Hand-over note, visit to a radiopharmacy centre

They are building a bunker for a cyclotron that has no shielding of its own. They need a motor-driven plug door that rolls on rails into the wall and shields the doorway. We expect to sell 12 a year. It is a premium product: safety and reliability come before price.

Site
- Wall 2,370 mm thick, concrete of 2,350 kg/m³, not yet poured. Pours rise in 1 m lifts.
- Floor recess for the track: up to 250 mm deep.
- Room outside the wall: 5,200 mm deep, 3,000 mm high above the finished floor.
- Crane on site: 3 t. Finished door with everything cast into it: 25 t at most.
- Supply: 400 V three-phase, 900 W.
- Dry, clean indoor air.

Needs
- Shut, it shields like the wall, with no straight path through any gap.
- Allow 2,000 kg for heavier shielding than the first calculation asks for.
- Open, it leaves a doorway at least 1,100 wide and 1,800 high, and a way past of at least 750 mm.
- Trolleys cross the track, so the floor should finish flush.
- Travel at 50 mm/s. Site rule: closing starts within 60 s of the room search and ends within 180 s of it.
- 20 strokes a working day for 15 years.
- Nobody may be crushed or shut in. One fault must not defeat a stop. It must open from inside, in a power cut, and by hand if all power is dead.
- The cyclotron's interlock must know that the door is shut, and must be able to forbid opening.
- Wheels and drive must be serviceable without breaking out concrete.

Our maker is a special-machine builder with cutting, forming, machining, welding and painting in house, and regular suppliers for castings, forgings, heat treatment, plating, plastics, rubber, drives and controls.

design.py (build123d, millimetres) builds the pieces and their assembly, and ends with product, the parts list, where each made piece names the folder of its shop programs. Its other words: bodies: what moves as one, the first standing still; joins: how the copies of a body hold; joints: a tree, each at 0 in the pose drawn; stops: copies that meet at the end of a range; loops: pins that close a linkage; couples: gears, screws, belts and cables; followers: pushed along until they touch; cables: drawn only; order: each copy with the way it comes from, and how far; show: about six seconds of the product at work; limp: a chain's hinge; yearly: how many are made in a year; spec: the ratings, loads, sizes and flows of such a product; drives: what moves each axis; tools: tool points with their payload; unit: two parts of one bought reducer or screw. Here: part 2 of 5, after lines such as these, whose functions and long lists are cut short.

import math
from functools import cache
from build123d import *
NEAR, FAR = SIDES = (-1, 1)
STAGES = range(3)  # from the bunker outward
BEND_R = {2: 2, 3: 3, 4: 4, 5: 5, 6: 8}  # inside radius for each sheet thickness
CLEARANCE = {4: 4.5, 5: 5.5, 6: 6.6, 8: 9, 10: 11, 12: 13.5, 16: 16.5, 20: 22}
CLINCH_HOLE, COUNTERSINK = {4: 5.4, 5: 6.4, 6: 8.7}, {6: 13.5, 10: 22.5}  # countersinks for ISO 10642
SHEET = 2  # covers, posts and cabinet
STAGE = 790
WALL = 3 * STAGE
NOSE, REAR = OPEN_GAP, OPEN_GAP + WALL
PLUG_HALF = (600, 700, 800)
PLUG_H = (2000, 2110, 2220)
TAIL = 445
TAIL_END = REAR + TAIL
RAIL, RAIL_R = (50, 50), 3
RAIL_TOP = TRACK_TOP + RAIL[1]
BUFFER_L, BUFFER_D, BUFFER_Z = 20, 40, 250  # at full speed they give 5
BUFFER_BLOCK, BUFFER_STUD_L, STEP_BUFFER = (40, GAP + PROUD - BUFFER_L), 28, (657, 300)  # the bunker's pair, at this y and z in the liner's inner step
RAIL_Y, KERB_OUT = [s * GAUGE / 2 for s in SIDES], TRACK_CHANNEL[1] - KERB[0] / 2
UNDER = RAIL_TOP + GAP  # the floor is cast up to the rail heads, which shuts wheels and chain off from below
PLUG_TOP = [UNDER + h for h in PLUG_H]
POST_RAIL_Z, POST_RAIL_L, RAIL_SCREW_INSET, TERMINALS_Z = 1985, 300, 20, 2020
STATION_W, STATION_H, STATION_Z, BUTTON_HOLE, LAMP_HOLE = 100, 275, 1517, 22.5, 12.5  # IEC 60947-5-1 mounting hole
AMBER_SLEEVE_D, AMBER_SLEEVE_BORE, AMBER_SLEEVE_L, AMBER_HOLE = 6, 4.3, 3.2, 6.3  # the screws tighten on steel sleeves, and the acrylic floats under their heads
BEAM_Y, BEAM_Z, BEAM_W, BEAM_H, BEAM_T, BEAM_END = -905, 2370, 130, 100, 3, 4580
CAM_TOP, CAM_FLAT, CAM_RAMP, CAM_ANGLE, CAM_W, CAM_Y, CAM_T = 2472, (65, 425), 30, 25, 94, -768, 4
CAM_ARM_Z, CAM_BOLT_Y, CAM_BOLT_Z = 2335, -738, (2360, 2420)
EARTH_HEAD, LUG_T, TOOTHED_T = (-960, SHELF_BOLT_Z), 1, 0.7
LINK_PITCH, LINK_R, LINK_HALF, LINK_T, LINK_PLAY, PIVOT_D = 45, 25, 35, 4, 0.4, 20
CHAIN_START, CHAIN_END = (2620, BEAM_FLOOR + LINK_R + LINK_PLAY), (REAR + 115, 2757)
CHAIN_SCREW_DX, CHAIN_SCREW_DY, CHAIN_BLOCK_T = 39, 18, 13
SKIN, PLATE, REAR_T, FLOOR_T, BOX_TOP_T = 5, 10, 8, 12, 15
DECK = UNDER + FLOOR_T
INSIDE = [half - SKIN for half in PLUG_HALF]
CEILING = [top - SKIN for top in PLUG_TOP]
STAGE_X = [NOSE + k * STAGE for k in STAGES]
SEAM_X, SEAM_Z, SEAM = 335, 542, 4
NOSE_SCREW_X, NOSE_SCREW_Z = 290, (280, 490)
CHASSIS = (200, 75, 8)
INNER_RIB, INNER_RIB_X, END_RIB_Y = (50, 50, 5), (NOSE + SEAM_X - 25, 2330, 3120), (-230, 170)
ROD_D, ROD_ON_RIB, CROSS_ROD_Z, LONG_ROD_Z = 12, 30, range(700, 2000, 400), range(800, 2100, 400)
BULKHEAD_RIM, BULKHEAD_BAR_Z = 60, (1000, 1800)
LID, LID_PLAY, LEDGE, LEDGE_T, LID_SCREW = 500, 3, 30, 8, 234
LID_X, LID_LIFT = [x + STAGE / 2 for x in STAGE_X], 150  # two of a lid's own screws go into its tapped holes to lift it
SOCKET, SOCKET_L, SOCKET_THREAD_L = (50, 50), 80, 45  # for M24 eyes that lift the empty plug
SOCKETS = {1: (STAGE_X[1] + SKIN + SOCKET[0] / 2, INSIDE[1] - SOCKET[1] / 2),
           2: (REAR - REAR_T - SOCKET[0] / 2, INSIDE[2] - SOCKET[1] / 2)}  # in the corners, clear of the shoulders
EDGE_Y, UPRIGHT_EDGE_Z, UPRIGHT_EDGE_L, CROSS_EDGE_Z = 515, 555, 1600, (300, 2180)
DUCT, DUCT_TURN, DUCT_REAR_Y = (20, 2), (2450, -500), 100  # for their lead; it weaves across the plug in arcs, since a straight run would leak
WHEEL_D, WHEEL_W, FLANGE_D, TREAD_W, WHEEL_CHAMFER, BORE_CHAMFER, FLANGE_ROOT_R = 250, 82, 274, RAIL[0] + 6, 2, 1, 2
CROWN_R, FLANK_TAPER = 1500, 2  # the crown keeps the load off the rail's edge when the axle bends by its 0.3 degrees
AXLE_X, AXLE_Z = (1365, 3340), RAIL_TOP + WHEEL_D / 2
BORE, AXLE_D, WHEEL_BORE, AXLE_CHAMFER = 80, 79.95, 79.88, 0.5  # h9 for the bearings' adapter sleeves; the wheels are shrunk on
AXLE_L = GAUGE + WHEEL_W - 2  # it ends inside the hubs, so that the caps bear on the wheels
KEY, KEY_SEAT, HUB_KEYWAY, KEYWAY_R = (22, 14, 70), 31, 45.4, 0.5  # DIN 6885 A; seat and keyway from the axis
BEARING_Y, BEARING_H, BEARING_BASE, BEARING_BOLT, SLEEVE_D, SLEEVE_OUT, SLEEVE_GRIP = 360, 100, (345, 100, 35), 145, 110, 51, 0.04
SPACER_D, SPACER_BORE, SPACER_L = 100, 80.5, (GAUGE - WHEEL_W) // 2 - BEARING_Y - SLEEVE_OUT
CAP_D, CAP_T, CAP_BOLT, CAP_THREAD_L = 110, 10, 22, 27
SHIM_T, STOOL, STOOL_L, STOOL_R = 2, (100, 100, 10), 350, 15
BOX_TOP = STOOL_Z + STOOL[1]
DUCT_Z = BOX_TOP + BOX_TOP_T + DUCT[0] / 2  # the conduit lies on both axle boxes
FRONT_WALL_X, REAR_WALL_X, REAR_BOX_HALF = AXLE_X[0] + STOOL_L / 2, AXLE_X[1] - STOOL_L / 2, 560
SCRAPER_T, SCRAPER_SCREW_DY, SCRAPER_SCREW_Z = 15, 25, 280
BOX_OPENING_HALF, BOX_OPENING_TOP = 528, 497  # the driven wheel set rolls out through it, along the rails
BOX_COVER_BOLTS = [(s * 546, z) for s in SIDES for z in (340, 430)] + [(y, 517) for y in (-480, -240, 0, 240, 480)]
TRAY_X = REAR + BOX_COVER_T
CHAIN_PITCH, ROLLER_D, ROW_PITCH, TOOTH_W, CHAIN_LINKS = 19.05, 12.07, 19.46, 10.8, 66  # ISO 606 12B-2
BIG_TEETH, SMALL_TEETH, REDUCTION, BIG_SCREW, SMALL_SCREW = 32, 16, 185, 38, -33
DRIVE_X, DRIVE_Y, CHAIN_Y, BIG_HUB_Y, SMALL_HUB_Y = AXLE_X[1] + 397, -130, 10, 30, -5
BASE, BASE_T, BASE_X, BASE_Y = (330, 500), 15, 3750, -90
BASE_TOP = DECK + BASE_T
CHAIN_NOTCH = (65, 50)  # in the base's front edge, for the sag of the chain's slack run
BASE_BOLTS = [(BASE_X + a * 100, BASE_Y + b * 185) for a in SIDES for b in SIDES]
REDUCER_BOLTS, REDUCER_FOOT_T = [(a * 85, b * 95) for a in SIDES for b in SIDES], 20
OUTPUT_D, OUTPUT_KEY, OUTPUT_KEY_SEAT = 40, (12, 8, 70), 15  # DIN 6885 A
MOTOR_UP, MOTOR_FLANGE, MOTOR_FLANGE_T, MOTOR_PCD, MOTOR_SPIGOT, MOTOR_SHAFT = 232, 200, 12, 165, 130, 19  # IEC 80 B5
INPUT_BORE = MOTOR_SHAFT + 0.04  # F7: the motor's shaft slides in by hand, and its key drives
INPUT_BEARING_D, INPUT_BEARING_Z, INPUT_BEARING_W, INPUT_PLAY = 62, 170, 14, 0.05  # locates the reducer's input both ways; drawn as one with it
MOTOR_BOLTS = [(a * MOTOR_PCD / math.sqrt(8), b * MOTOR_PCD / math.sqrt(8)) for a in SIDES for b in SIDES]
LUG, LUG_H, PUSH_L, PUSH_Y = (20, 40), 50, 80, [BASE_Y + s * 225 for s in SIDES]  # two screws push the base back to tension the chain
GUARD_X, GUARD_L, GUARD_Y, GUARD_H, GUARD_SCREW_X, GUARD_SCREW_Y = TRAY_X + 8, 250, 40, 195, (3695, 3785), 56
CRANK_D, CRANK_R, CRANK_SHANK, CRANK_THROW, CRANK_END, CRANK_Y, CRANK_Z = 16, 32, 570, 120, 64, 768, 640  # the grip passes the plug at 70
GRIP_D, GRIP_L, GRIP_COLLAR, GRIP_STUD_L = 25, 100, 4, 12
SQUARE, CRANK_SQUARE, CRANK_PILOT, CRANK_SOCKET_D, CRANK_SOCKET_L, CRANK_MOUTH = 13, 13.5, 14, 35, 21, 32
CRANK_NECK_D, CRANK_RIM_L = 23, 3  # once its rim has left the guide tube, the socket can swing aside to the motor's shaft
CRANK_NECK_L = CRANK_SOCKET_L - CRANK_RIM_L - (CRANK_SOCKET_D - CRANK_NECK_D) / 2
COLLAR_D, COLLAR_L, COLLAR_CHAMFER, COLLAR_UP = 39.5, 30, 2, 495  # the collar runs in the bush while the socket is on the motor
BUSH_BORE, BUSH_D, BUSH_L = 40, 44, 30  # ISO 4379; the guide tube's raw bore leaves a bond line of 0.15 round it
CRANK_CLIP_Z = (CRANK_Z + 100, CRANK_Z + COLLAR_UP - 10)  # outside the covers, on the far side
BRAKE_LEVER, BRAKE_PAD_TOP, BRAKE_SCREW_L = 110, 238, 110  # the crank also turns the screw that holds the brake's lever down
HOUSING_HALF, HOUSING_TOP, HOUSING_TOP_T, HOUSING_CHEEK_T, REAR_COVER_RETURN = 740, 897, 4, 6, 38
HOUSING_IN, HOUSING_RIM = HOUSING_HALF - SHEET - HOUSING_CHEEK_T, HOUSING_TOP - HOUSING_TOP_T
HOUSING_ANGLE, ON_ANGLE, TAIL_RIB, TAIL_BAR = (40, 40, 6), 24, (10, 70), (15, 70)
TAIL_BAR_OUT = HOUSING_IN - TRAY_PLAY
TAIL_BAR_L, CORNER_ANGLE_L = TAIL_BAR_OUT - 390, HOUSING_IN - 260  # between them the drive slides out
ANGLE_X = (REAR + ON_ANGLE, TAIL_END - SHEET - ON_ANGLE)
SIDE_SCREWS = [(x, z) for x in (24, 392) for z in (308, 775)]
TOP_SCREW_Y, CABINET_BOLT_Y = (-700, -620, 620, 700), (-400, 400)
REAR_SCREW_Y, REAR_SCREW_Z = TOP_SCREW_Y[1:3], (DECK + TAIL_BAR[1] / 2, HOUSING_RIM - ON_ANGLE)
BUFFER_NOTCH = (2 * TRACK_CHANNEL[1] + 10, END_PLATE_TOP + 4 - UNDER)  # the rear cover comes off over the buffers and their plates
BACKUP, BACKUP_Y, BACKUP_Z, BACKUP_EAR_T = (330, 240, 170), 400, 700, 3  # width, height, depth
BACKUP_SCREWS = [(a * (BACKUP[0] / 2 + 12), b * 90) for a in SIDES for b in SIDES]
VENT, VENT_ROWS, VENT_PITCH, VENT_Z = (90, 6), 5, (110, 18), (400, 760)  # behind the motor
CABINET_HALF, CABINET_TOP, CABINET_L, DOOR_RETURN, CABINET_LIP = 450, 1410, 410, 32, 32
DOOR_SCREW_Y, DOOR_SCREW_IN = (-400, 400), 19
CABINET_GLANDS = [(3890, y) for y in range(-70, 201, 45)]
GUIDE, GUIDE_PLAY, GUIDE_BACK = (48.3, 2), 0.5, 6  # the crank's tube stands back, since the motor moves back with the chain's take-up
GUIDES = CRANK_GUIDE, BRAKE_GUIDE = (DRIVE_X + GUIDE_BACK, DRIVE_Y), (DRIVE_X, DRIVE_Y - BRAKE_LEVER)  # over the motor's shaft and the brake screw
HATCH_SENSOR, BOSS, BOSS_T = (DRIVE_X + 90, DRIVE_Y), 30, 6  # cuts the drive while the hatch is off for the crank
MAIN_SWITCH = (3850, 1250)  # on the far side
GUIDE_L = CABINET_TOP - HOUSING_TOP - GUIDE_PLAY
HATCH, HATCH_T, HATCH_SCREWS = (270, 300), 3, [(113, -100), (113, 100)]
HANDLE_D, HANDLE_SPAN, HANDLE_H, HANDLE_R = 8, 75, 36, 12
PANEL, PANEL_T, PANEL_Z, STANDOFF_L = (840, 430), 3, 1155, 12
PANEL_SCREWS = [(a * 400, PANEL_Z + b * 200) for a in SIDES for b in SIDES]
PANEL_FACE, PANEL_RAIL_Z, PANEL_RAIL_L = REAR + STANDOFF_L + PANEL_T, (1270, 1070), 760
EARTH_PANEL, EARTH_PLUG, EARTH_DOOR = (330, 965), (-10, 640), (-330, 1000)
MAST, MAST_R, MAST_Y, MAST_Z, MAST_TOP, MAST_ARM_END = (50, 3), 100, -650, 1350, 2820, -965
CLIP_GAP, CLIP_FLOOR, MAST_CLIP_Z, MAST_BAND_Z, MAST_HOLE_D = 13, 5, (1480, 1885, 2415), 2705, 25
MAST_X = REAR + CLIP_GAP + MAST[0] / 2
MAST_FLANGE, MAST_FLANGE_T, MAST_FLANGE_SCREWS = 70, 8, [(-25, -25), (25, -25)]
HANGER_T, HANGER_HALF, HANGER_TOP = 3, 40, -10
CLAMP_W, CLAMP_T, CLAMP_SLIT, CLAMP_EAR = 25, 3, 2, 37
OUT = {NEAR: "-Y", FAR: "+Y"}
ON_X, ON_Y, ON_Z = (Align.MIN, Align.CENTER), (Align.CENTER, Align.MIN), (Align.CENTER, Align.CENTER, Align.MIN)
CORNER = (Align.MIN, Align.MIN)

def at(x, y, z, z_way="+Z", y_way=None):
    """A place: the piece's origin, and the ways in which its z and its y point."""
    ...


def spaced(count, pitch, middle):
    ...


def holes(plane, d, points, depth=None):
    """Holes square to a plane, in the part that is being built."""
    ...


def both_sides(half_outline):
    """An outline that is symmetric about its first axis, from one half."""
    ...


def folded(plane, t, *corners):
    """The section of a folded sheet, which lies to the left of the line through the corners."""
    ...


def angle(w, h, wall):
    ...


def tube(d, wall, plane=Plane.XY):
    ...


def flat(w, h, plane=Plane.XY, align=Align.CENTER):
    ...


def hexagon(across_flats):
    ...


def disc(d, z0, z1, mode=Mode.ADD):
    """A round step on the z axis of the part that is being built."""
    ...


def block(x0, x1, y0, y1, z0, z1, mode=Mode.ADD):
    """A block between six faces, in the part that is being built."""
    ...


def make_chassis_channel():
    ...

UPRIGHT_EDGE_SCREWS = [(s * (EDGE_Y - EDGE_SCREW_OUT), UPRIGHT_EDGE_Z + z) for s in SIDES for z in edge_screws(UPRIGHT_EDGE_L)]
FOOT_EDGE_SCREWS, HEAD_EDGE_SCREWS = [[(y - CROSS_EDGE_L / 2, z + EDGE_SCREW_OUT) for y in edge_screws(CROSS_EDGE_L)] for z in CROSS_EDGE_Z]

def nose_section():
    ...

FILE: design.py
def make_nose_hood():
    foot = SEAM_Z + SEAM / 2
    with BuildPart() as hood:
        extrude(nose_section(), PLUG_TOP[0] - foot)
        holes(Plane.YZ, 5, [(y, z - foot) for y, z in UPRIGHT_EDGE_SCREWS + HEAD_EDGE_SCREWS])
        holes(Plane.YZ, DUCT[0] - 2 * DUCT[1], [(EDGE_Y, DUCT_Z - foot)])
    return hood.part


def make_nose_cover():
    with BuildPart() as cover:
        extrude(nose_section(), SEAM_Z - SEAM / 2 - UNDER)
        holes(Plane.XZ, CLEARANCE[6], [(NOSE_SCREW_X, z - UNDER) for z in NOSE_SCREW_Z])
        holes(Plane.YZ, 5, [(y, z - UNDER) for y, z in FOOT_EDGE_SCREWS])
    return cover.part


PLUG_SIDE_X = (NOSE + SEAM_X + SEAM / 2, STAGE_X[1], STAGE_X[2])
ROOF_X = ((NOSE + SKIN, STAGE_X[1]), (STAGE_X[1], STAGE_X[2]), (STAGE_X[2], REAR - REAR_T))


@cache
def make_plug_side(stage):
    with BuildPart() as side:
        extrude(flat(STAGE_X[stage] + STAGE - PLUG_SIDE_X[stage], PLUG_H[stage], Plane.XZ, CORNER), SKIN / 2, both=True)
    return side.part


@cache
def make_bulkhead(stage):
    """The shoulder in front of this stage; its windows let the concrete through."""
    with BuildPart() as bulkhead:
        with BuildSketch(Plane.YZ):
            Rectangle(2 * INSIDE[stage], CEILING[stage] - DECK, align=ON_Y)
            Rectangle(2 * (PLUG_HALF[stage - 1] - BULKHEAD_RIM), PLUG_TOP[stage - 1] - BULKHEAD_RIM - DECK, align=ON_Y, mode=Mode.SUBTRACT)
            with Locations(*[(0, z - DECK) for z in BULKHEAD_BAR_Z]):
                Rectangle(2 * INSIDE[stage], BULKHEAD_RIM)
        extrude(amount=SKIN)
    return bulkhead.part


def make_rear_plate():
    with BuildPart() as plate:
        with BuildSketch(Plane.YZ):
            Rectangle(2 * INSIDE[2], PLUG_TOP[2] - DECK, align=ON_Y)
            RectangleRounded(2 * BOX_OPENING_HALF, 2 * (BOX_OPENING_TOP - DECK), 20, mode=Mode.SUBTRACT)
        extrude(amount=-REAR_T)
        tapped = [(MAST_Y, z) for z in MAST_CLIP_Z] + [(CRANK_Y, z) for z in CRANK_CLIP_Z] + [(CAM_BOLT_Y, z) for z in CAM_BOLT_Z] + [EARTH_PLUG]
        holes(Plane.YZ, 6, [(y, z - DECK) for y, z in tapped + [(BACKUP_Y + y, BACKUP_Z + z) for y, z in BACKUP_SCREWS]])
        holes(Plane.YZ, 8, [(y, z - DECK) for y, z in BOX_COVER_BOLTS])
        holes(Plane.YZ, DUCT[0] - 2 * DUCT[1], [(DUCT_REAR_Y, DUCT_Z - DECK)])
    return plate.part


def make_plug_roof(stage):
    x0, x1 = ROOF_X[stage]
    with BuildPart() as roof:
        with BuildSketch() as outline:
            Rectangle(x1 - x0, 2 * INSIDE[stage], align=ON_X)
            if stage == 0:
                fillet(outline.vertices().group_by(Axis.X)[0], BEND_R[SKIN])
            with Locations((LID_X[stage] - x0, 0)):
                RectangleRounded(LID, LID, 20, mode=Mode.SUBTRACT)
        extrude(amount=SKIN)
        if stage in SOCKETS:
            x, y = SOCKETS[stage]
            holes(Plane.XY, 26, [(x - x0, s * y) for s in SIDES])
    return roof.part


LID_SCREWS = [(LID_SCREW, 0), (0, LID_SCREW), (-LID_SCREW, 0), (0, -LID_SCREW)]


@cache
def make_lid_ledge():
    with BuildPart() as ledge:
        with BuildSketch():
            Rectangle(LID + 2 * LEDGE, LID + 2 * LEDGE)
            RectangleRounded(LID - 2 * LEDGE, LID - 2 * LEDGE, 20, mode=Mode.SUBTRACT)
        extrude(amount=-LEDGE_T)
        holes(Plane.XY, 6, LID_SCREWS)
    return ledge.part


@cache
def make_lid():
    with BuildPart() as lid:
        with BuildSketch():
            RectangleRounded(LID - LID_PLAY, LID - LID_PLAY, 20)
        extrude(amount=-SKIN)
        with Locations(*LID_SCREWS):
            CounterSinkHole(CLEARANCE[6] / 2, COUNTERSINK[6] / 2, counter_sink_angle=90)
        holes(Plane.XY, 6, [(s * LID_LIFT, 0) for s in SIDES])
    return lid.part


@cache
def make_lifting_socket():
    with BuildPart() as socket:
        extrude(flat(*SOCKET), SOCKET_L)
        Hole(24 / 2, SOCKET_THREAD_L)
        Hole(21 / 2, SOCKET_THREAD_L + 10)
    return socket.part


RIB_FOOT = (BOX_TOP + BOX_TOP_T, DECK, DECK, BOX_TOP + BOX_TOP_T)  # nose, middle and rear stage, rear plate
RIB_L = [top - foot for top, foot in zip((*CEILING, CEILING[2]), RIB_FOOT)]
CROSS_ROD_L = [2 * (half - INNER_RIB[2]) for half in INSIDE]
LONG_ROD_L = WALL - SKIN - REAR_T - 2 * INNER_RIB[2]


@cache
def make_inner_rib(kind):
    with BuildPart() as rib:
        extrude(angle(*INNER_RIB), RIB_L[kind])
    return rib.part


@cache
def make_tie_rod(length):
    with BuildPart() as rod:
        disc(ROD_D, 0, length)
    return rod.part


DUCT_CRESTS = [(NOSE + SKIN, EDGE_Y), DUCT_TURN, (REAR - REAR_T, DUCT_REAR_Y)]  # where it runs along the rails


def duct_points():
    """x, y and heading along the conduit: two arcs from crest to crest, in four steps each."""
    points = []
    for (x0, y0), (x1, y1) in zip(DUCT_CRESTS, DUCT_CRESTS[1:]):
        length, rise = x1 - x0, y1 - y0
        r, turn = (length ** 2 + rise ** 2) / (4 * rise), 2 * math.atan(rise / length)
        arc = [(r * math.sin(a), r * (1 - math.cos(a)), a) for a in [turn * k / 4 for k in range(5)]]
        points += [(x0 + x, y0 + y, a) for x, y, a in arc[:-1]] + [(x1 - x, y1 - y, a) for x, y, a in arc[:0:-1]]
    return [*points, (*DUCT_CRESTS[-1], 0)]


def along_duct(section):
    points = [(x - NOSE - SKIN, y - EDGE_Y) for x, y, _ in duct_points()]
    with BuildPart() as duct:
        with BuildLine() as path:
            for k in range(0, len(points) - 1, 4):
                ThreePointArc(*points[k:k + 5:2])
        sweep(section, path.line)
    return duct.part


def make_edge_conduit():
    return along_duct(tube(*DUCT, Plane.YZ))


EDGE_CONDUIT = at(NOSE + SKIN, EDGE_Y, DUCT_Z)
SIDE_RIBS = [[at(INNER_RIB_X[k], s * INSIDE[k], RIB_FOOT[k], "+Z", "+Y" if s == NEAR else "+X") for s in SIDES] for k in STAGES]
FRONT_RIBS = [at(NOSE + SKIN, y, RIB_FOOT[0]) for y in END_RIB_Y]
REAR_RIBS = [at(REAR - REAR_T, y, RIB_FOOT[3], "+Z", "-X") for y in END_RIB_Y]
CROSS_RODS = [[at(INNER_RIB_X[k] + ROD_ON_RIB, -CROSS_ROD_L[k] / 2, z, "+Y") for z in CROSS_ROD_Z] for k in STAGES]
LONG_RODS = [at(NOSE + SKIN + INNER_RIB[2], y + ROD_ON_RIB, z, "+X") for y in END_RIB_Y for z in LONG_ROD_Z]
CHASSIS_CHANNELS = [at(FRONT_WALL_X + PLATE, s * BEARING_Y, DECK + CHASSIS[0] / 2, "+X", OUT[s]) for s in SIDES]


@cache
def filled_space():
    """The shell's inside, less the steel in it."""
    with BuildSketch(Plane.YZ) as duct:
        Circle(DUCT[0] / 2)
        Rectangle(DUCT[0], DUCT[0] / 2, align=(Align.CENTER, Align.MAX))  # the mix doesn't run in under the conduit
    steel = [(make_inner_rib(0), FRONT_RIBS), (make_inner_rib(3), REAR_RIBS), (make_tie_rod(LONG_ROD_L), LONG_RODS), (make_chassis_channel(), CHASSIS_CHANNELS)]
    steel += [(make_inner_rib(k), SIDE_RIBS[k]) for k in STAGES] + [(make_tie_rod(CROSS_ROD_L[k]), CROSS_RODS[k]) for k in STAGES]
    steel += [(make_bulkhead(k), [at(STAGE_X[k], 0, DECK)]) for k in (1, 2)] + [(along_duct(duct.sketch), [EDGE_CONDUIT])]
    with BuildPart() as fill:
        for k in STAGES:
            block(*ROOF_X[k], -INSIDE[k], INSIDE[k], DECK, CEILING[k])
        fillet(fill.edges().filter_by(Axis.Z).group_by(Axis.X)[0], BEND_R[SKIN])
        block(NOSE, FRONT_WALL_X + PLATE, -INSIDE[0], INSIDE[0], DECK, BOX_TOP + BOX_TOP_T, Mode.SUBTRACT)
        block(REAR_WALL_X - PLATE, REAR, -REAR_BOX_HALF - PLATE, REAR_BOX_HALF + PLATE, DECK, BOX_TOP + BOX_TOP_T, Mode.SUBTRACT)
        with Locations(*[(x, 0, z) for x, z in zip(LID_X, CEILING)]):
            Box(LID + 2 * LEDGE, LID + 2 * LEDGE, 2 * LEDGE_T, mode=Mode.SUBTRACT)
        with Locations(*[(x, s * y, CEILING[k] - SOCKET_L) for k, (x, y) in SOCKETS.items() for s in SIDES]):
            Box(*SOCKET, SOCKET_L, align=ON_Z, mode=Mode.SUBTRACT)
        add([place * piece for piece, places in steel for place in places], mode=Mode.SUBTRACT)
    return fill.part


def pour(keep):
    with BuildPart() as fill:
        add(filled_space())
        split(bisect_by=Plane.XY.offset(BOX_TOP + BOX_TOP_T), keep=keep)
    return fill.part


def make_heavy_fill():
    """The first lift, up to the axle boxes' tops: 1605 of it between the boxes shields as 2390 of the wall does"""
    return pour(Keep.BOTTOM)


def make_fill():
    """The wall's own concrete, poured on site round the ribs and ties in lifts of 1 m"""
    return pour(Keep.TOP)


# ---------------------------------------------------------------- Running gear

def keyway(width, reach):
    """The section of a keyway in a hub's bore, on its +y side."""
    with BuildSketch() as section:
        RectangleRounded(width, reach, KEYWAY_R, align=ON_Y)
    return section.sketch


def key_section(plane, width, length):
    with BuildSketch(plane) as section:
        SlotOverall(length, width, rotation=90)
    return section.sketch


def crowned(z):
    """The tread's radius at this distance from its middle."""
    return WHEEL_D / 2 - CROWN_R + math.sqrt(CROWN_R ** 2 - z ** 2)


def wheel(edge, rim, root_r=None):
    """A wheel whose tread is crowned out to edge, and whose rim runs on through these points (radius, z) on its upper half."""
    hub = [(WHEEL_BORE / 2 + BORE_CHAMFER, WHEEL_W / 2), (WHEEL_BORE / 2, WHEEL_W / 2 - BORE_CHAMFER)]
    outline = both_sides([(crowned(edge), edge), *rim, *hub])
    with BuildPart() as part:
        with BuildSketch(Plane.XZ) as section:
            with BuildLine():
                Polyline(*outline)
                ThreePointArc(outline[-1], (WHEEL_D / 2, 0), outline[0])
            make_face()
            if root_r:
                fillet([corner for corner in section.vertices() if abs(corner.X - crowned(edge)) < 0.01], root_r)
        revolve(axis=Axis.Z)
        extrude(keyway(KEY[0], HUB_KEYWAY), WHEEL_W, both=True, mode=Mode.SUBTRACT)
    return part.part


@cache
def make_flanged_wheel():
    r, flank, c = FLANGE_D / 2, TREAD_W / 2 + FLANK_TAPER, WHEEL_CHAMFER
    return wheel(TREAD_W / 2, [(r - c, flank), (r, flank + c), (r, WHEEL_W / 2 - c), (r - c, WHEEL_W / 2)], FLANGE_ROOT_R)


@cache
def make_plain_wheel():
    edge = WHEEL_W / 2 - WHEEL_CHAMFER
    return wheel(edge, [(crowned(edge) - WHEEL_CHAMFER, WHEEL_W / 2)])


AXLE_KEYS = (RAIL_Y, [*RAIL_Y, BIG_HUB_Y])  # idle, driven


def axle(keys):
    with BuildPart() as part:
        disc(AXLE_D, 0, AXLE_L)
        chamfer(part.edges().filter_by(GeomType.CIRCLE), AXLE_CHAMFER)
        for y in keys:
            extrude(key_section(Plane((0, KEY_SEAT, AXLE_L / 2 + y), x_dir=(1, 0, 0), z_dir=(0, 1, 0)), KEY[0], KEY[2]), KEY[1], mode=Mode.SUBTRACT)
        for end in (Plane.XY, Plane.XY.offset(AXLE_L)):
            holes(end, 12, [(s * CAP_BOLT, 0) for s in SIDES], CAP_THREAD_L)
            holes(end, 10.3, [(s * CAP_BOLT, 0) for s in SIDES], CAP_THREAD_L + 6)
    return part.part


def make_idle_axle():
    return axle(AXLE_KEYS[0])


def make_driven_axle():
    return axle(AXLE_KEYS[1])


@cache
def make_spacer():
    with BuildPart() as spacer:
        disc(SPACER_D, 0, SPACER_L)
        Hole(SPACER_BORE / 2)
    return spacer.part


@cache
def make_axle_cap():
    with BuildPart() as cap:
        disc(CAP_D, 0, CAP_T)
        holes(Plane.XY, CLEARANCE[12], [(s * CAP_BOLT, 0) for s in SIDES])
    return cap.part


@cache
def make_shim():
    with BuildPart() as shim:
        extrude(flat(*BEARING_BASE[:2]), SHIM_T)
        holes(Plane.XY, CLEARANCE[20], [(s * BEARING_BOLT, 0) for s in SIDES])
    return shim.part


@cache
def make_scraper():
    """Sweeps the rail's head and both grooves."""
    with BuildPart() as scraper:
        with BuildSketch(Plane.YZ):
            with Locations((0, -20)):
                RectangleRounded(92, SCRAPER_SCREW_Z - RAIL_TOP + 40, 3, align=ON_Y)
            with Locations((0, -19)):
                Rectangle(RAIL[0] + 10, 42, mode=Mode.SUBTRACT)
        extrude(amount=SCRAPER_T)
        holes(Plane.YZ, 6, [(s * SCRAPER_SCREW_DY, SCRAPER_SCREW_Z - RAIL_TOP) for s in SIDES])
    return scraper.part


@cache
def make_flat_scraper():
    """For the far rail: its wheels have no flanges, and mortar fills its grooves to 2 below its head."""
    with BuildPart() as scraper:
        with BuildSketch(Plane.YZ):
            with Locations((0, 2)):
                RectangleRounded(92, SCRAPER_SCREW_Z - RAIL_TOP + 18, 3, align=ON_Y)
        extrude(amount=SCRAPER_T)
        holes(Plane.YZ, 6, [(s * SCRAPER_SCREW_DY, SCRAPER_SCREW_Z - RAIL_TOP) for s in SIDES])
    return scraper.part


# ---------------------------------------------------------------- Drive and lower housing

def make_drive_base():
    with BuildPart() as base:
        with BuildSketch():
            RectangleRounded(*BASE, 10)
            with Locations(*[(x - BASE_X, y - BASE_Y) for x, y in BASE_BOLTS]):
                SlotOverall(45, 15, mode=Mode.SUBTRACT)
            with Locations((-BASE[0] / 2, CHAIN_Y - BASE_Y)):
                RectangleRounded(2 * CHAIN_NOTCH[0], CHAIN_NOTCH[1], 8, mode=Mode.SUBTRACT)
        extrude(amount=BASE_T)
        holes(Plane.XY, 12, [(DRIVE_X + x - BASE_X, DRIVE_Y + y - BASE_Y) for x, y in REDUCER_BOLTS])
        holes(Plane.XY, 6, [(x - BASE_X, GUARD_SCREW_Y - BASE_Y) for x in GUARD_SCREW_X])
    return base.part


@cache
def make_push_lug():
    with BuildPart() as lug:
        extrude(flat(*LUG), LUG_H)
        holes(Plane.YZ, 12, [(0, LUG_H / 2)])
    return lug.part


@cache
def make_tail_bar():
    """Meets a buffer in the rear cover's notch, and lies on the floor's wing; z runs in from the housing's cheek."""
    with BuildPart() as bar:
        extrude(flat(*TAIL_BAR), TAIL_BAR_L)
        holes(Plane.YZ, 6, [(0, TAIL_BAR_OUT - REAR_SCREW_Y[1])])
    return bar.part


TAIL_RIB_L = TAIL_END - SHEET - TAIL_BAR[0] - TRAY_X


@cache
def make_tail_rib():
    """Leads a buffer's push into the box cover."""
    with BuildPart() as rib:
        extrude(flat(*TAIL_RIB), TAIL_RIB_L)
    return rib.part


def make_chain_guard():
    with BuildPart() as guard:
        extrude(folded(Plane.YZ, SHEET, (-62, GUARD_H), (0, GUARD_H), (0, 0), (28, 0)), GUARD_L)
        holes(Plane.XY, CLEARANCE[6], [(x - GUARD_X, GUARD_SCREW_Y - GUARD_Y) for x in GUARD_SCREW_X])
    return guard.part


def make_crank():
    with BuildPart() as crank:
        with BuildLine(Plane.XZ):
            FilletPolyline((0, 0), (0, CRANK_SHANK), (CRANK_THROW, CRANK_SHANK), (CRANK_THROW, CRANK_SHANK + CRANK_END), radius=CRANK_R)
        with BuildSketch():
            Circle(CRANK_D / 2)
        sweep()
        holes(Plane.XY.offset(CRANK_SHANK + CRANK_END), 10, [(CRANK_THROW, 0)], GRIP_STUD_L + 3)
        holes(Plane.XY.offset(CRANK_SHANK + CRANK_END), 8.5, [(CRANK_THROW, 0)], GRIP_STUD_L + 8)
    return crank.part


def make_crank_socket():
    """Its coned mouth finds the square at the foot of a guide tube."""
    with BuildPart() as socket:
        disc(CRANK_SOCKET_D, CRANK_SOCKET_L - CRANK_RIM_L, CRANK_SOCKET_L)
        chamfer(socket.edges().sort_by(Axis.Z)[-1], 1)
        with Locations((0, 0, CRANK_NECK_L)):
            Cone(CRANK_NECK_D / 2, CRANK_SOCKET_D / 2, CRANK_SOCKET_L - CRANK_RIM_L - CRANK_NECK_L, align=ON_Z)
        disc(CRANK_NECK_D, 0, CRANK_NECK_L)
        with Locations((0, 0, CRANK_SOCKET_L)):
            CounterSinkHole(CRANK_PILOT / 2, CRANK_MOUTH / 2, counter_sink_angle=90)
        extrude(flat(CRANK_SQUARE, CRANK_SQUARE), CRANK_SOCKET_L, mode=Mode.SUBTRACT)
    return socket.part


def make_crank_collar():
    with BuildPart() as collar:
        disc(COLLAR_D, 0, COLLAR_L)
        chamfer(collar.edges().filter_by(GeomType.CIRCLE), COLLAR_CHAMFER)
        Hole(CRANK_D / 2)
    return collar.part


@cache
def make_housing_cheek():
    length, height = TAIL - SHEET - BEND_R[SHEET] - 1, HOUSING_RIM - DECK
    with BuildPart() as cheek:
        with BuildSketch(Plane.XZ):
            Rectangle(length, height, align=CORNER)
            with Locations((210, height / 2)):
                RectangleRounded(320, height - 150, 30, mode=Mode.SUBTRACT)
        extrude(amount=HOUSING_CHEEK_T / 2, both=True)
        holes(Plane.XZ, 6, [(x, z - DECK) for x, z in SIDE_SCREWS])
    return cheek.part


def make_housing_angle():
    with BuildPart() as bar:
        extrude(angle(*HOUSING_ANGLE), 2 * HOUSING_IN)
        holes(Plane.XZ, 6, [(ON_ANGLE, HOUSING_IN + y) for y in TOP_SCREW_Y + CABINET_BOLT_Y])
    return bar.part


@cache
def make_corner_angle():
    """Both legs have the same holes, so that it serves on either side."""
    with BuildPart() as bar:
        extrude(angle(*HOUSING_ANGLE), CORNER_ANGLE_L)
        for leg in (Plane.XZ, Plane.YZ):
            holes(leg, 6, [(ON_ANGLE, HOUSING_IN - y) for y in TOP_SCREW_Y + CABINET_BOLT_Y if y > 0])
    return bar.part


@cache
def make_side_cover():
    with BuildPart() as cover:
        with BuildSketch(Plane.XZ):
            with Locations((3, 0)):
                RectangleRounded(TAIL - REAR_COVER_RETURN - 5, HOUSING_RIM - 1 - UNDER, 2, align=CORNER)
        extrude(amount=SHEET / 2, both=True)
        holes(Plane.XZ, CLEARANCE[6], [(x, z - UNDER) for x, z in SIDE_SCREWS])
    return cover.part


def make_rear_cover():
    with BuildPart() as cover:
        extrude(folded(Plane.XY, SHEET, (-REAR_COVER_RETURN, -HOUSING_HALF), (0, -HOUSING_HALF), (0, HOUSING_HALF), (-REAR_COVER_RETURN, HOUSING_HALF)),
                HOUSING_RIM - 1 - UNDER)
        holes(Plane.YZ, CLEARANCE[6], [(y, z - UNDER) for y in REAR_SCREW_Y for z in REAR_SCREW_Z])
        with BuildSketch(Plane.YZ):
            with Locations(*[(0, z - UNDER) for z in VENT_Z]), GridLocations(*VENT_PITCH, 4, VENT_ROWS):
                SlotOverall(*VENT)
            with Locations(*[(y, 0) for y in RAIL_Y]):
                RectangleRounded(BUFFER_NOTCH[0], 2 * BUFFER_NOTCH[1], 4)
        extrude(amount=-SHEET, mode=Mode.SUBTRACT)
    return cover.part


def make_housing_top():
    (x, y0), *_, (_, y1) = CABINET_GLANDS
    with BuildPart() as top:
        with BuildSketch() as outline:
            Rectangle(TAIL, 2 * HOUSING_HALF, align=ON_X)
            fillet(outline.vertices().group_by(Axis.X)[-1], 4)
            with Locations((x - REAR, (y0 + y1) / 2)):
                SlotCenterToCenter(y1 - y0, 40, rotation=90, mode=Mode.SUBTRACT)
        extrude(amount=HOUSING_TOP_T)
        holes(Plane.XY, CLEARANCE[6], [(x - REAR, y) for x in ANGLE_X for y in TOP_SCREW_Y + CABINET_BOLT_Y])
        holes(Plane.XY, GUIDE[0] - 2 * GUIDE[1], [(CRANK_GUIDE[0] - REAR, CRANK_GUIDE[1])])
        holes(Plane.XY, CLEARANCE[12], [(BRAKE_GUIDE[0] - REAR, BRAKE_GUIDE[1])])
    return top.part


# ---------------------------------------------------------------- Cabinet, mast and cam

def make_cabinet_shell():
    half, mast = CABINET_HALF, (MAST_X - REAR, MAST_Z - HOUSING_TOP)
    with BuildPart() as shell:
        extrude(folded(Plane.XY, SHEET, (CABINET_L, half), (0, half), (0, -half), (CABINET_L, -half)), CABINET_TOP - HOUSING_TOP)
        holes(Plane.YZ, CLINCH_HOLE[6], [(y, z - HOUSING_TOP) for y, z in PANEL_SCREWS])
        holes(Plane.XZ.offset(half), MAST[0] - 2 * MAST[1], [mast], SHEET)
        holes(Plane.XZ.offset(half), CLINCH_HOLE[5], [(mast[0] + x, mast[1] + z) for x, z in MAST_FLANGE_SCREWS], SHEET)
        holes(Plane.XZ.offset(-half), BUTTON_HOLE, [(MAIN_SWITCH[0] - REAR, MAIN_SWITCH[1] - HOUSING_TOP)], SHEET)
    return shell.part


def cabinet_plate(lip):
    """The cabinet's floor (lip = 1, folded up) or roof (lip = -1), with its outer face on z = 0; the door is screwed to the lip."""
    front, half = TAIL - SHEET, CABINET_HALF - SHEET
    with BuildPart() as plate:
        extrude(folded(Plane.XZ, SHEET, *[(CABINET_L, 0), (front, 0), (front, lip * CABINET_LIP)][::lip]), half - 8, both=True)
        with BuildSketch() as outline:
            with Locations((SHEET, 0)):
                Rectangle(front - 10, 2 * half, align=ON_X)
            fillet(outline.vertices().group_by(Axis.X)[0], BEND_R[SHEET])
        extrude(amount=lip * SHEET)
        holes(Plane.YZ, CLINCH_HOLE[6], [(y, lip * DOOR_SCREW_IN) for y in DOOR_SCREW_Y])
        holes(Plane.XY, GUIDE[0] + GUIDE_PLAY, [(x - REAR, y) for x, y in GUIDES])
    return plate.part


def make_cabinet_floor():
    with BuildPart() as floor:
        add(cabinet_plate(1))
        holes(Plane.XY, CLEARANCE[6], [(x - REAR, y) for x in ANGLE_X for y in CABINET_BOLT_Y])
        holes(Plane.XY, CLEARANCE[16], [(x - REAR, y) for x, y in CABINET_GLANDS])
    return floor.part


def make_cabinet_roof():
    with BuildPart() as roof:
        add(cabinet_plate(-1))
        holes(Plane.XY, CLINCH_HOLE[6], [(DRIVE_X - REAR + x, DRIVE_Y + y) for x, y in HATCH_SCREWS])
        holes(Plane.XY, CLEARANCE[12], [(HATCH_SENSOR[0] - REAR, HATCH_SENSOR[1])])
    return roof.part


def make_sensor_boss():
    with BuildPart() as boss:
        extrude(flat(BOSS, BOSS), -BOSS_T)
        Hole(12 / 2)
    return boss.part


def make_cabinet_door():
    half, height = CABINET_HALF, CABINET_TOP - HOUSING_TOP
    with BuildPart() as door:
        extrude(folded(Plane.XY.offset(3), SHEET, (-DOOR_RETURN, -half), (0, -half), (0, half), (-DOOR_RETURN, half)), height - 3)
        holes(Plane.YZ, CLEARANCE[6], [(y, z) for y in DOOR_SCREW_Y for z in (DOOR_SCREW_IN, height - DOOR_SCREW_IN)])
        holes(Plane.YZ, 6, [(EARTH_DOOR[0], EARTH_DOOR[1] - HOUSING_TOP)])
    return door.part


@cache
def make_guide_tube():
    """Leads the hand crank through the cabinet, onto the motor's shaft or the brake screw."""
    with BuildPart() as guide:
        extrude(tube(*GUIDE), GUIDE_L)
    return guide.part


def make_hatch():
    with BuildPart() as hatch:
        with BuildSketch():
            RectangleRounded(*HATCH, 6)
        extrude(amount=HATCH_T)
        holes(Plane.XY, CLEARANCE[6], HATCH_SCREWS)
    return hatch.part


def make_handle():
    with BuildPart() as handle:
        with BuildLine(Plane.XZ):
            FilletPolyline((0, 0), (0, HANDLE_H), (HANDLE_SPAN, HANDLE_H), (HANDLE_SPAN, 0), radius=HANDLE_R)
        with BuildSketch():
            Circle(HANDLE_D / 2)
        sweep()
    return handle.part

PANEL_RAIL_SCREWS = [(y, z) for z in PANEL_RAIL_Z for y in spaced(2, PANEL_RAIL_L - 2 * RAIL_SCREW_INSET, 0)]


def make_mounting_plate():
    with BuildPart() as plate:
        with BuildSketch(Plane.YZ):
            RectangleRounded(*PANEL, 4)
        extrude(amount=-PANEL_T)
        holes(Plane.YZ, CLEARANCE[6], [(y, z - PANEL_Z) for y, z in PANEL_SCREWS])
        holes(Plane.YZ, CLINCH_HOLE[5], [(y, z - PANEL_Z) for y, z in PANEL_RAIL_SCREWS])
        holes(Plane.YZ, CLINCH_HOLE[6], [(EARTH_PANEL[0], EARTH_PANEL[1] - PANEL_Z)])
    return plate.part


MAST_OUT, MAST_RISE, MAST_ARM = -CABINET_HALF - MAST_Y, MAST_TOP - MAST_Z, MAST_Y - MAST_ARM_END
MAST_HOLE_FROM_END = BEAM_Y - MAST_ARM_END


def make_mast():
    with BuildPart() as mast:
        with BuildLine(Plane.YZ) as path:
            FilletPolyline((0, 0), (-MAST_OUT, 0), (-MAST_OUT, MAST_RISE), (-MAST_OUT - MAST_ARM, MAST_RISE), radius=MAST_R)
        sweep(tube(*MAST, Plane.XZ), path.line)
        holes(Plane.YZ.offset(-MAST[0] / 2), MAST_HOLE_D, [(-MAST_OUT - MAST_ARM + MAST_HOLE_FROM_END, MAST_RISE)], MAST[0] / 2)
    return mast.part


def make_mast_flange():
    with BuildPart() as flange:
        with BuildSketch(Plane.XZ):
            RectangleRounded(MAST_FLANGE, MAST_FLANGE, 3)
        extrude(amount=MAST_FLANGE_T)
        holes(Plane.XZ, MAST[0] + 0.4, [(0, 0)])
        holes(Plane.XZ, CLEARANCE[5], MAST_FLANGE_SCREWS)
    return flange.part


def make_chain_hanger():
    low, half = CHAIN_END[1] + LINK_R - MAST_TOP, HANGER_HALF
    with BuildPart() as hanger:
        extrude(folded(Plane.YZ.offset(-30), HANGER_T, (-half, HANGER_TOP), (-half, low), (half, low), (half, HANGER_TOP)), 83)
        holes(Plane.XZ, MAST[0], [(0, 0)])
        holes(Plane.XY, CLEARANCE[6], [(CHAIN_END[0] - CHAIN_SCREW_DX - MAST_X, s * CHAIN_SCREW_DY) for s in SIDES])
    return hanger.part


def make_cam_arm():
    height, length, root = CAM_TOP - CAM_T - CAM_ARM_Z, CAM_FLAT[1] - 5, 110
    with BuildPart() as arm:
        extrude(folded(Plane.XY, CAM_T, (0, 48), (0, -CAM_T / 2), (length, -CAM_T / 2)), height)
        with BuildSketch(Plane.XZ):
            Polygon((12, 0), (length, 0), (length, 60), align=None)
            Polygon((0, root), (CAM_FLAT[0] - 25, root), (CAM_FLAT[0] + 5, height), (0, height), align=None)
        extrude(amount=50, both=True, mode=Mode.SUBTRACT)
        holes(Plane.YZ, CLEARANCE[6], [(CAM_BOLT_Y - CAM_Y, z - CAM_ARM_Z) for z in CAM_BOLT_Z])
    return arm.part


def make_cam():
    run, drop = CAM_RAMP * math.cos(math.radians(CAM_ANGLE)), CAM_RAMP * math.sin(math.radians(CAM_ANGLE))
    with BuildPart() as cam:
        extrude(folded(Plane.XZ, CAM_T, (CAM_FLAT[1] + run, -drop), (CAM_FLAT[1], 0), (CAM_FLAT[0], 0), (CAM_FLAT[0] - run, -drop)), CAM_W / 2, both=True)
    return cam.part


# ---------------------------------------------------------------- Standard fasteners

HEX = {6: (10, 4, 5.2), 8: (13, 5.3, 6.8), 10: (16, 6.4, 8.4), 12: (18, 7.5, 10.8), 20: (30, 12.5, 18)}  # across flats, head, nut
THIN_NUT = {16: (24, 8), 20: (30, 10)}
WASHER = {6: (6.4, 12, 1.6), 8: (8.4, 16, 1.6), 12: (13, 24, 2.5), 20: (21, 37, 3)}
LOCK_WASHER = {10: (10.7, 16.6, 2), 12: (13, 19.5, 2)}  # wedge-locking pairs
BUTTON_HEAD = {4: (7.6, 2.2), 5: (9.5, 2.75), 6: (10.5, 3.3)}
CAP_HEAD = {6: (10, 5), 10: (16, 8)}  # diameter, key
CLINCH = {4: (7.9, 2), 5: (8.7, 2), 6: (11, 4)}


def key_socket(across_flats, top, depth):
    extrude(hexagon(across_flats).moved(Location((0, 0, top))), -depth, mode=Mode.SUBTRACT)


@cache
def make_bolt(d, length):
    with BuildPart() as bolt:
        extrude(hexagon(HEX[d][0]), HEX[d][1])
        disc(d, -length, 0)
    return bolt.part


@cache
def make_nut(d):
    with BuildPart() as nut:
        extrude(hexagon(HEX[d][0]), HEX[d][2])
        Hole(d / 2)
    return nut.part


@cache
def make_lock_nut(d=16):
    with BuildPart() as nut:
        extrude(hexagon(THIN_NUT[d][0]), THIN_NUT[d][1])
        Hole(d / 2)
    return nut.part


@cache
def make_washer(d):
    with BuildPart() as washer:
        disc(WASHER[d][1], 0, WASHER[d][2])
        Hole(WASHER[d][0] / 2)
    return washer.part


@cache
def make_lock_washer(d):
    with BuildPart() as washer:
        disc(LOCK_WASHER[d][1], 0, LOCK_WASHER[d][2])
        Hole(LOCK_WASHER[d][0] / 2)
    return washer.part


@cache
def make_button_screw(d, length):
    head, height = BUTTON_HEAD[d]
    with BuildPart() as screw:
        Cone(head / 2, head / 2 - 0.6 * height, height, align=ON_Z)
        disc(d, -length, 0)
        key_socket(d / 2 + 0.5, height, height / 2)
    return screw.part


@cache
def make_cap_screw(d, length):
    with BuildPart() as screw:
        disc(CAP_HEAD[d][0], 0, d)
        disc(d, -length, 0)
        key_socket(CAP_HEAD[d][1], d, d / 2)
    return screw.part


@cache
def make_countersunk_screw(d, length):
    with BuildPart() as screw:
        Cone(d / 2, 1.12 * d, 0.62 * d, align=(Align.CENTER, Align.CENTER, Align.MAX))
        disc(d, -length, 0)
        key_socket(round(0.6 * d), 0, 0.4 * d)
    return screw.part


@cache
def make_set_screw(d, length):
    with BuildPart() as screw:
        disc(d, -length, 0)
        key_socket(d / 2, 0, 0.45 * d)
    return screw.part


def make_brake_screw():
    with BuildPart() as screw:
        extrude(flat(SQUARE, SQUARE), 12)
        chamfer(screw.edges().group_by(Axis.Z)[-1], 1)
        disc(12, -BRAKE_SCREW_L, 0)
    return screw.part


@cache
def make_knurled_screw():
    with BuildPart() as screw:
        disc(12, 0, 10)
        disc(24, 10, 15)
        disc(6, -12, 0)
    return screw.part


@cache
def make_clinch_nut(d):
    with BuildPart() as nut:
        disc(CLINCH[d][0], 0, CLINCH[d][1])
        disc(CLINCH_HOLE[d], -0.9, 0)
        Hole(d / 2)
    return nut.part


@cache
def make_standoff():
    with BuildPart() as standoff:
        disc(CLINCH_HOLE[6], 0, STANDOFF_L)
        Hole(6 / 2)
    return standoff.part


@cache
def make_amber_sleeve():
    with BuildPart() as sleeve:
        disc(AMBER_SLEEVE_D, 0, AMBER_SLEEVE_L)
        Hole(AMBER_SLEEVE_BORE / 2)
    return sleeve.part


@cache
def make_stud():
    with BuildPart() as stud:
        disc(6, 0, 12)
    return stud.part


@cache
def make_weld_nut():
    with BuildPart() as nut:
        extrude(hexagon(19), 10)
        Hole(12 / 2)
    return nut.part


@cache
def make_key(width, height, length):
    with BuildPart() as key:
        extrude(key_section(Plane.XY, width, length), height)
    return key.part


@cache
def make_gland():
    with BuildPart() as gland:
        extrude(hexagon(19), 3.5)
        disc(21.2, 5.5, 25)
        chamfer(gland.edges().sort_by(Axis.Z)[-1], 3)
        disc(16, -8, 0)
        disc(15.2, 0, 6)
        Hole(10 / 2)
    return gland.part


@cache
def make_earth_lug():
    with BuildPart() as lug:
        disc(12, 0, LUG_T)
        block(-3, 3, -22, 0, 0, LUG_T)
        block(-3, 3, -22, -12, 0, 6)
        Hole(6.4 / 2)
    return lug.part


@cache
def make_toothed_washer():
    with BuildPart() as washer:
        disc(11, 0, TOOTHED_T)
        Hole(6.4 / 2)
        with PolarLocations(5.5, 12):
            Box(2, 0.8, 2, mode=Mode.SUBTRACT)
    return washer.part


@cache
def make_grommet(hole_d, wall):
    """A snap bushing: a flange before the wall, a barb behind it."""
    with BuildPart() as grommet:
        disc(hole_d, 0, wall)
        disc(hole_d + 4, -2, 0)
        with Locations((0, 0, wall)):
            Cone(hole_d / 2 + 0.6, hole_d / 2 - 0.4, 3, align=ON_Z)
        Hole(hole_d / 2 - 1.5)
    return grommet.part


# ---------------------------------------------------------------- Bought machine parts

@cache
def make_buffer():
    with BuildPart() as buffer:
        disc(BUFFER_D, 0, BUFFER_L)
        fillet(buffer.edges().sort_by(Axis.Z)[-1], 3)
        Hole(10 / 2, 11)
    return buffer.part


@cache
def make_step_buffer():
    with BuildPart() as buffer:
        disc(BUFFER_D, 0, BUFFER_L)
        fillet(buffer.edges().sort_by(Axis.Z)[-1], 3)
        disc(10, -BUFFER_STUD_L, 0)
    return buffer.part


@cache
def make_bearing_housing():
    length, width, base = BEARING_BASE
    with BuildPart() as housing:
        with BuildSketch():
            Circle(92)
            Polygon((-92, 0), (92, 0), (110, BEARING_H - base), (-110, BEARING_H - base), align=None)
        extrude(amount=45, both=True)
        block(-length / 2, length / 2, BEARING_H - base, BEARING_H, -width / 2, width / 2)
        with Locations(*[(s * 95, -10, 0) for s in SIDES]):
            Cylinder(4, 20, rotation=(0, 90, 0))  # grease nipples
        Hole((SLEEVE_D + 0.1) / 2)
        holes(Plane.XZ, CLEARANCE[20], [(s * BEARING_BOLT, 0) for s in SIDES])
    return housing.part


@cache
def make_bearing_sleeve():
    """The inner ring on its tapered adapter sleeve, as the slotted nut draws it tight round the axle; drawn as one"""
    with BuildPart() as sleeve:
        disc(SLEEVE_D, -SLEEVE_OUT, SLEEVE_OUT)
        disc(SLEEVE_D - 5, -SLEEVE_OUT - 15, -SLEEVE_OUT)
        with Locations((0, 0, -SLEEVE_OUT - 15)), PolarLocations(SLEEVE_D / 2 - 2.5, 4):
            Box(7, 8, 15, align=ON_Z, mode=Mode.SUBTRACT)
        Hole((AXLE_D - SLEEVE_GRIP) / 2)
    return sleeve.part


def pitch_radius(teeth):
    return CHAIN_PITCH / 2 / math.sin(math.pi / teeth)


def sprocket(teeth, bore, hub_d, hub_middle, hub_l):
    r = pitch_radius(teeth)
    with BuildPart() as part:
        with BuildSketch(*[Plane.XY.offset(s * ROW_PITCH / 2) for s in SIDES]):
            Circle(r + 5)
            with PolarLocations(r, teeth):
                Circle(6.2, mode=Mode.SUBTRACT)
                Polygon((-2, -5.8), (6, -9), (6, 9), (-2, 5.8), align=None, mode=Mode.SUBTRACT)
        extrude(amount=TOOTH_W / 2, both=True)
        disc(2 * r - 22, -ROW_PITCH / 2, ROW_PITCH / 2)
        disc(hub_d, hub_middle - hub_l / 2, hub_middle + hub_l / 2)
        Hole(bore / 2)
    return part.part


def make_axle_sprocket():
    with BuildPart() as part:
        add(sprocket(BIG_TEETH, BORE, 120, BIG_HUB_Y - CHAIN_Y, KEY[2]))
        extrude(keyway(KEY[0], HUB_KEYWAY), KEY[2], both=True, mode=Mode.SUBTRACT)
        holes(Plane.YZ.offset(50), 10, [(0, BIG_SCREW)], 20)
    return part.part


def make_drive_sprocket():
    with BuildPart() as part:
        add(sprocket(SMALL_TEETH, OUTPUT_D, 66, SMALL_HUB_Y - CHAIN_Y, OUTPUT_KEY[2]))
        extrude(keyway(OUTPUT_KEY[0], OUTPUT_D / 2 + 3.5), OUTPUT_KEY[2], both=True, mode=Mode.SUBTRACT)
        holes(Plane.YZ.offset(28), 8, [(0, SMALL_SCREW)], 10)
    return part.part


def make_roller_chain():
    big, small, span = pitch_radius(BIG_TEETH), pitch_radius(SMALL_TEETH), DRIVE_X - AXLE_X[1]
    leave = math.acos((big - small) / span)
    on_big, on_small = (math.pi - leave) * BIG_TEETH / math.tau, leave * SMALL_TEETH / math.tau
    normal = Vector(math.cos(leave), math.sin(leave))
    upper = []
    for k in range(CHAIN_LINKS // 2 + 1):
        left = CHAIN_LINKS / 2 - k
        if k <= on_big:
            upper.append(Vector(-big, 0).rotate(Axis.Z, -360 * k / BIG_TEETH))
        elif left <= on_small:
            upper.append(Vector(span, 0) + Vector(small, 0).rotate(Axis.Z, 360 * left / SMALL_TEETH))
        else:
            share = (k - on_big) / (CHAIN_LINKS / 2 - on_big - on_small)
            upper.append(normal * big * (1 - share) + (Vector(span, 0) + normal * small) * share)
    pins = upper + [Vector(p.X, -p.Y) for p in upper[-2:0:-1]]
    with BuildSketch() as plates:
        with Locations(*[Location((a + b) / 2, math.degrees(math.atan2((b - a).Y, (b - a).X))) for a, b in zip(pins, pins[1:] + pins[:1])]):
            Rectangle(CHAIN_PITCH - 6, 12.6)
        with Locations(*pins):
            Circle(8)
    with BuildSketch() as rollers:
        with Locations(*pins):
            Circle(ROLLER_D / 2)
    with BuildPart() as chain:
        layers = [extrude(plates.sketch.moved(Location((0, 0, z))), thickness, mode=Mode.PRIVATE) for z, thickness in ((-19.2, 3.6), (-3.9, 7.8), (15.6, 3.6))]
        add([*layers, extrude(rollers.sketch.moved(Location((0, 0, -17))), 34, mode=Mode.PRIVATE)])
    return chain.part


def make_reducer_housing():
    foot = BASE_TOP - AXLE_Z
    with BuildPart() as housing:
        block(-105, 105, -72, 72, foot, 150)
        fillet(housing.edges().filter_by(Axis.Y).group_by(Axis.Z)[-1], 40)
        block(-110, 110, -115, 115, foot, foot + REDUCER_FOOT_T)
        Cylinder(55, 170, rotation=(90, 0, 0))
        disc(120, 150, MOTOR_UP)
        disc(MOTOR_FLANGE, MOTOR_UP - 17, MOTOR_UP)
        disc(MOTOR_SPIGOT, MOTOR_UP - 4, MOTOR_UP, Mode.SUBTRACT)
        disc(36.1, 0, MOTOR_UP, Mode.SUBTRACT)
        disc(INPUT_BEARING_D + 2 * INPUT_PLAY, INPUT_BEARING_Z - INPUT_PLAY, INPUT_BEARING_Z + INPUT_BEARING_W + INPUT_PLAY, Mode.SUBTRACT)
        holes(Plane.XZ.offset(-85), OUTPUT_D + 0.1, [(0, 0)], 145)
        holes(Plane.XY.offset(foot), CLEARANCE[12], REDUCER_BOLTS, REDUCER_FOOT_T)
        holes(Plane.XY.offset(MOTOR_UP), 10, MOTOR_BOLTS, 17)
    return housing.part


def make_reducer_output():
    with BuildPart() as shaft:
        disc(OUTPUT_D, -59, 165)
        chamfer(shaft.edges().sort_by(Axis.Z)[-1], 1)
        extrude(key_section(Plane((0, OUTPUT_KEY_SEAT, SMALL_HUB_Y - DRIVE_Y), x_dir=(1, 0, 0), z_dir=(0, 1, 0)), OUTPUT_KEY[0], OUTPUT_KEY[2]), OUTPUT_KEY[1],
                mode=Mode.SUBTRACT)
    return shaft.part


def make_reducer_input():
    with BuildPart() as hub:
        disc(36, OUTPUT_D / 2 + 0.3, MOTOR_UP - 5)
        disc(INPUT_BEARING_D, INPUT_BEARING_Z, INPUT_BEARING_Z + INPUT_BEARING_W)
        disc(INPUT_BORE, MOTOR_UP - 42, MOTOR_UP, Mode.SUBTRACT)
        block(-3, 3, 0, 12.3, MOTOR_UP - 42, MOTOR_UP, Mode.SUBTRACT)
    return hub.part


def make_motor_stator():
    with BuildPart() as stator:
        disc(MOTOR_SPIGOT, -3.5, 0)
        disc(MOTOR_FLANGE, 0, MOTOR_FLANGE_T)
        disc(140, 0, 200)
        with Locations((0, 0, 115)), PolarLocations(72, 4), GridLocations(0, 12, 1, 5):
            Box(16, 3, 150)  # cooling ribs
        block(65, 125, -45, 45, 70, 160)  # terminal box
        disc(70.6, 29, 171, Mode.SUBTRACT)
        Hole(20.1 / 2)
        holes(Plane.XY, CLEARANCE[10], MOTOR_BOLTS, MOTOR_FLANGE_T)
    return stator.part


def make_motor_rotor():
    with BuildPart() as rotor:
        disc(MOTOR_SHAFT, -40, 0)
        block(-3, 3, 0, 12, -37, -5)  # key
        disc(20, 0, 294)
        disc(70, 30, 170)
        disc(110, 256, 259)
        with Locations((0, 0, 270)), PolarLocations(38, 7):
            Box(32, 2, 26)  # fan
        block(-SQUARE / 2, SQUARE / 2, -SQUARE / 2, SQUARE / 2, 294, 318)  # for the crank
        chamfer(rotor.edges().group_by(Axis.Z)[-1], 1.5)
    return rotor.part


def make_motor_brake():
    """The release lever ends in a pad, long enough for the drive to move with the chain's tension; its swing is left out"""
    with BuildPart() as brake:
        disc(130, 200, 250)
        block(-6, 6, -BRAKE_LEVER, -60, BRAKE_PAD_TOP - 10, BRAKE_PAD_TOP)
        block(-25, 25, -BRAKE_LEVER - 12, -BRAKE_LEVER + 12, BRAKE_PAD_TOP - 10, BRAKE_PAD_TOP)
        Hole(20.1 / 2)
    return brake.part


def make_motor_cowl():
    with BuildPart() as cowl:
        disc(140, 250, 293)
        fillet(cowl.edges().sort_by(Axis.Z)[-1], 4)
        disc(124, 250, 290, Mode.SUBTRACT)
        Hole(24 / 2)
        with PolarLocations(42, 10):
            Hole(9)
    return cowl.part


def make_grip_spindle():
    with BuildPart() as spindle:
        disc(10, -GRIP_STUD_L, 0)
        disc(CRANK_D, 0, GRIP_COLLAR)
        disc(12, GRIP_COLLAR, GRIP_L - 6)
        disc(CRANK_D, GRIP_L - 6, GRIP_L)
        key_socket(6, GRIP_L, 4)
    return spindle.part


def make_crank_grip():
    with BuildPart() as grip:
        disc(GRIP_D, GRIP_COLLAR + 0.2, GRIP_COLLAR + GRIP_L)
        fillet(grip.edges().filter_by(GeomType.CIRCLE), 3)
        Hole(12.1 / 2)
        disc(CRANK_D + 1, GRIP_L - 6.2, GRIP_COLLAR + GRIP_L, Mode.SUBTRACT)
    return grip.part


def make_guide_bush():
    with BuildPart() as bush:
        disc(BUSH_D, -BUSH_L, 0)
        Hole(BUSH_BORE / 2)
        chamfer(bush.edges().filter_by(GeomType.CIRCLE), 0.5)
    return bush.part


@cache
def make_crank_clip():
    """A snap-in pipe clip; z runs out from the wall, x along the crank."""
    centre = CLIP_GAP + CRANK_D / 2
    with BuildPart() as clip:
        with BuildSketch(Plane.YZ):
            Rectangle(CRANK_D + 6, centre + 6, align=ON_Y)
            with Locations((0, centre)):
                Circle(CRANK_D / 2, mode=Mode.SUBTRACT)
                Rectangle(CRANK_D - 1.6, CRANK_D, align=ON_Y, mode=Mode.SUBTRACT)
        extrude(amount=10, both=True)
        Hole(CLEARANCE[6] / 2)
        disc(11, CLIP_FLOOR, centre, Mode.SUBTRACT)
    return clip.part


def clamp_half(way, ear_t, hole_d):
    """One shell of a pipe clamp, about the pipe's centre; z runs out from the wall, x along the pipe."""
    with BuildPart() as shell:
        with BuildSketch(Plane.YZ):
            Circle(MAST[0] / 2 + CLAMP_T)
            Rectangle(2 * CLAMP_EAR + 14, CLAMP_SLIT + 2 * ear_t)
            Circle(MAST[0] / 2, mode=Mode.SUBTRACT)
            with Locations((0, way * (CLAMP_SLIT / 2 - MAST[0]))):
                Rectangle(2 * MAST[0], 2 * MAST[0], mode=Mode.SUBTRACT)
        extrude(amount=CLAMP_W / 2, both=True)
        holes(Plane.XY, hole_d, [(0, s * CLAMP_EAR) for s in SIDES])
    return shell.part


@cache
def make_mast_clamp():
    wall = -CLIP_GAP - MAST[0] / 2
    with BuildPart() as clamp:
        add(clamp_half(-1, 6, 6))
        disc(18, wall, -MAST[0] / 2 - 0.5)
        disc(CLEARANCE[6], wall, 0, Mode.SUBTRACT)
        disc(11, wall + CLIP_FLOOR, 0, Mode.SUBTRACT)
    return clamp.part


@cache
def make_mast_strap():
    return clamp_half(1, CLAMP_T, CLEARANCE[6])


def make_mast_cap():
    with BuildPart() as cap:
        disc(MAST[0] + 6, 0, 10)
        chamfer(cap.edges().sort_by(Axis.Z)[-1], 2)
        disc(MAST[0] - 2 * MAST[1] + 1, -15, 0)
        disc(MAST[0] - 14, -15, 0, Mode.SUBTRACT)
    return cap.part


def make_mast_grommet():
    """A rubber grommet, which follows the tube's wall; z runs along the tube."""
    with BuildPart() as grommet:
        extrude(tube(MAST[0] + 3, MAST[1] + 3), MAST_HOLE_D, both=True)
        extrude(tube(MAST_HOLE_D + 4, 3.5, Plane.YZ), -MAST[0], mode=Mode.INTERSECT)
        with BuildPart(mode=Mode.SUBTRACT):
            extrude(tube(*MAST), MAST_HOLE_D, both=True)
            holes(Plane.YZ, MAST_HOLE_D, [(0, 0)])
    return grommet.part


def make_mast_band():
    with BuildPart() as band:
        disc(MAST[0] + 1, -4, 4)
        block(MAST[0] / 2 - 1, MAST[0] / 2 + 2, -5, 5, -5, 5)
        Hole(MAST[0] / 2)
    return band.part


# ---------------------------------------------------------------- Cable chain

LINK_OUTER, LINK_INNER = LINK_HALF - LINK_T, LINK_HALF - 2 * LINK_T - LINK_PLAY  # where each layer of side plates begins


def link_plates(inside, pivot, x0, x1, clear=None):
    """A pair of side plates, round about their pivot and hollow round the neighbour's."""
    with BuildSketch(*[Plane.XZ.offset(s * (inside + LINK_T / 2)) for s in SIDES]) as plates:
        with Locations(((x0 + x1) / 2, 0)):
            Rectangle(x1 - x0, 2 * LINK_R)
        with Locations((pivot, 0)):
            Circle(LINK_R)
            Circle(PIVOT_D / 2 + (inside == LINK_INNER) * 0.1, mode=Mode.SUBTRACT)
        if clear is not None:
            with Locations((clear, 0)):
                Circle(LINK_R + LINK_PLAY, mode=Mode.SUBTRACT)
    return plates.sketch


@cache
def make_link():
    with BuildPart() as link:
        extrude(link_plates(LINK_OUTER, 0, 0, 2 * LINK_PITCH / 3, LINK_PITCH), LINK_T / 2, both=True)
        extrude(link_plates(LINK_INNER, LINK_PITCH, LINK_PITCH / 3, LINK_PITCH, 0), LINK_T / 2, both=True)
        block(LINK_PITCH / 2 - 5, LINK_PITCH / 2 + 5, -LINK_HALF + 1, LINK_HALF - 1, -LINK_R, 3 - LINK_R)
        for s in SIDES:
            block(LINK_PITCH / 2 - 5, LINK_PITCH / 2 + 5, s * (LINK_INNER + 1), s * (LINK_HALF - 1), LINK_R - 5, LINK_R)
    return link.part


@cache
def make_pivot_clip():
    """Both pivots of a link, and the cross bar on the inside of the bend."""
    inside = LINK_INNER - LINK_PLAY
    with BuildPart() as clip:
        Cylinder(PIVOT_D / 2, 2 * LINK_HALF + 1, rotation=(90, 0, 0))
        block(-8, 8, -inside, inside, 0, LINK_R + 1)
        block(-PIVOT_D, PIVOT_D, 2 - inside, inside - 2, -LINK_R, LINK_R - 2, Mode.SUBTRACT)
    return clip.part
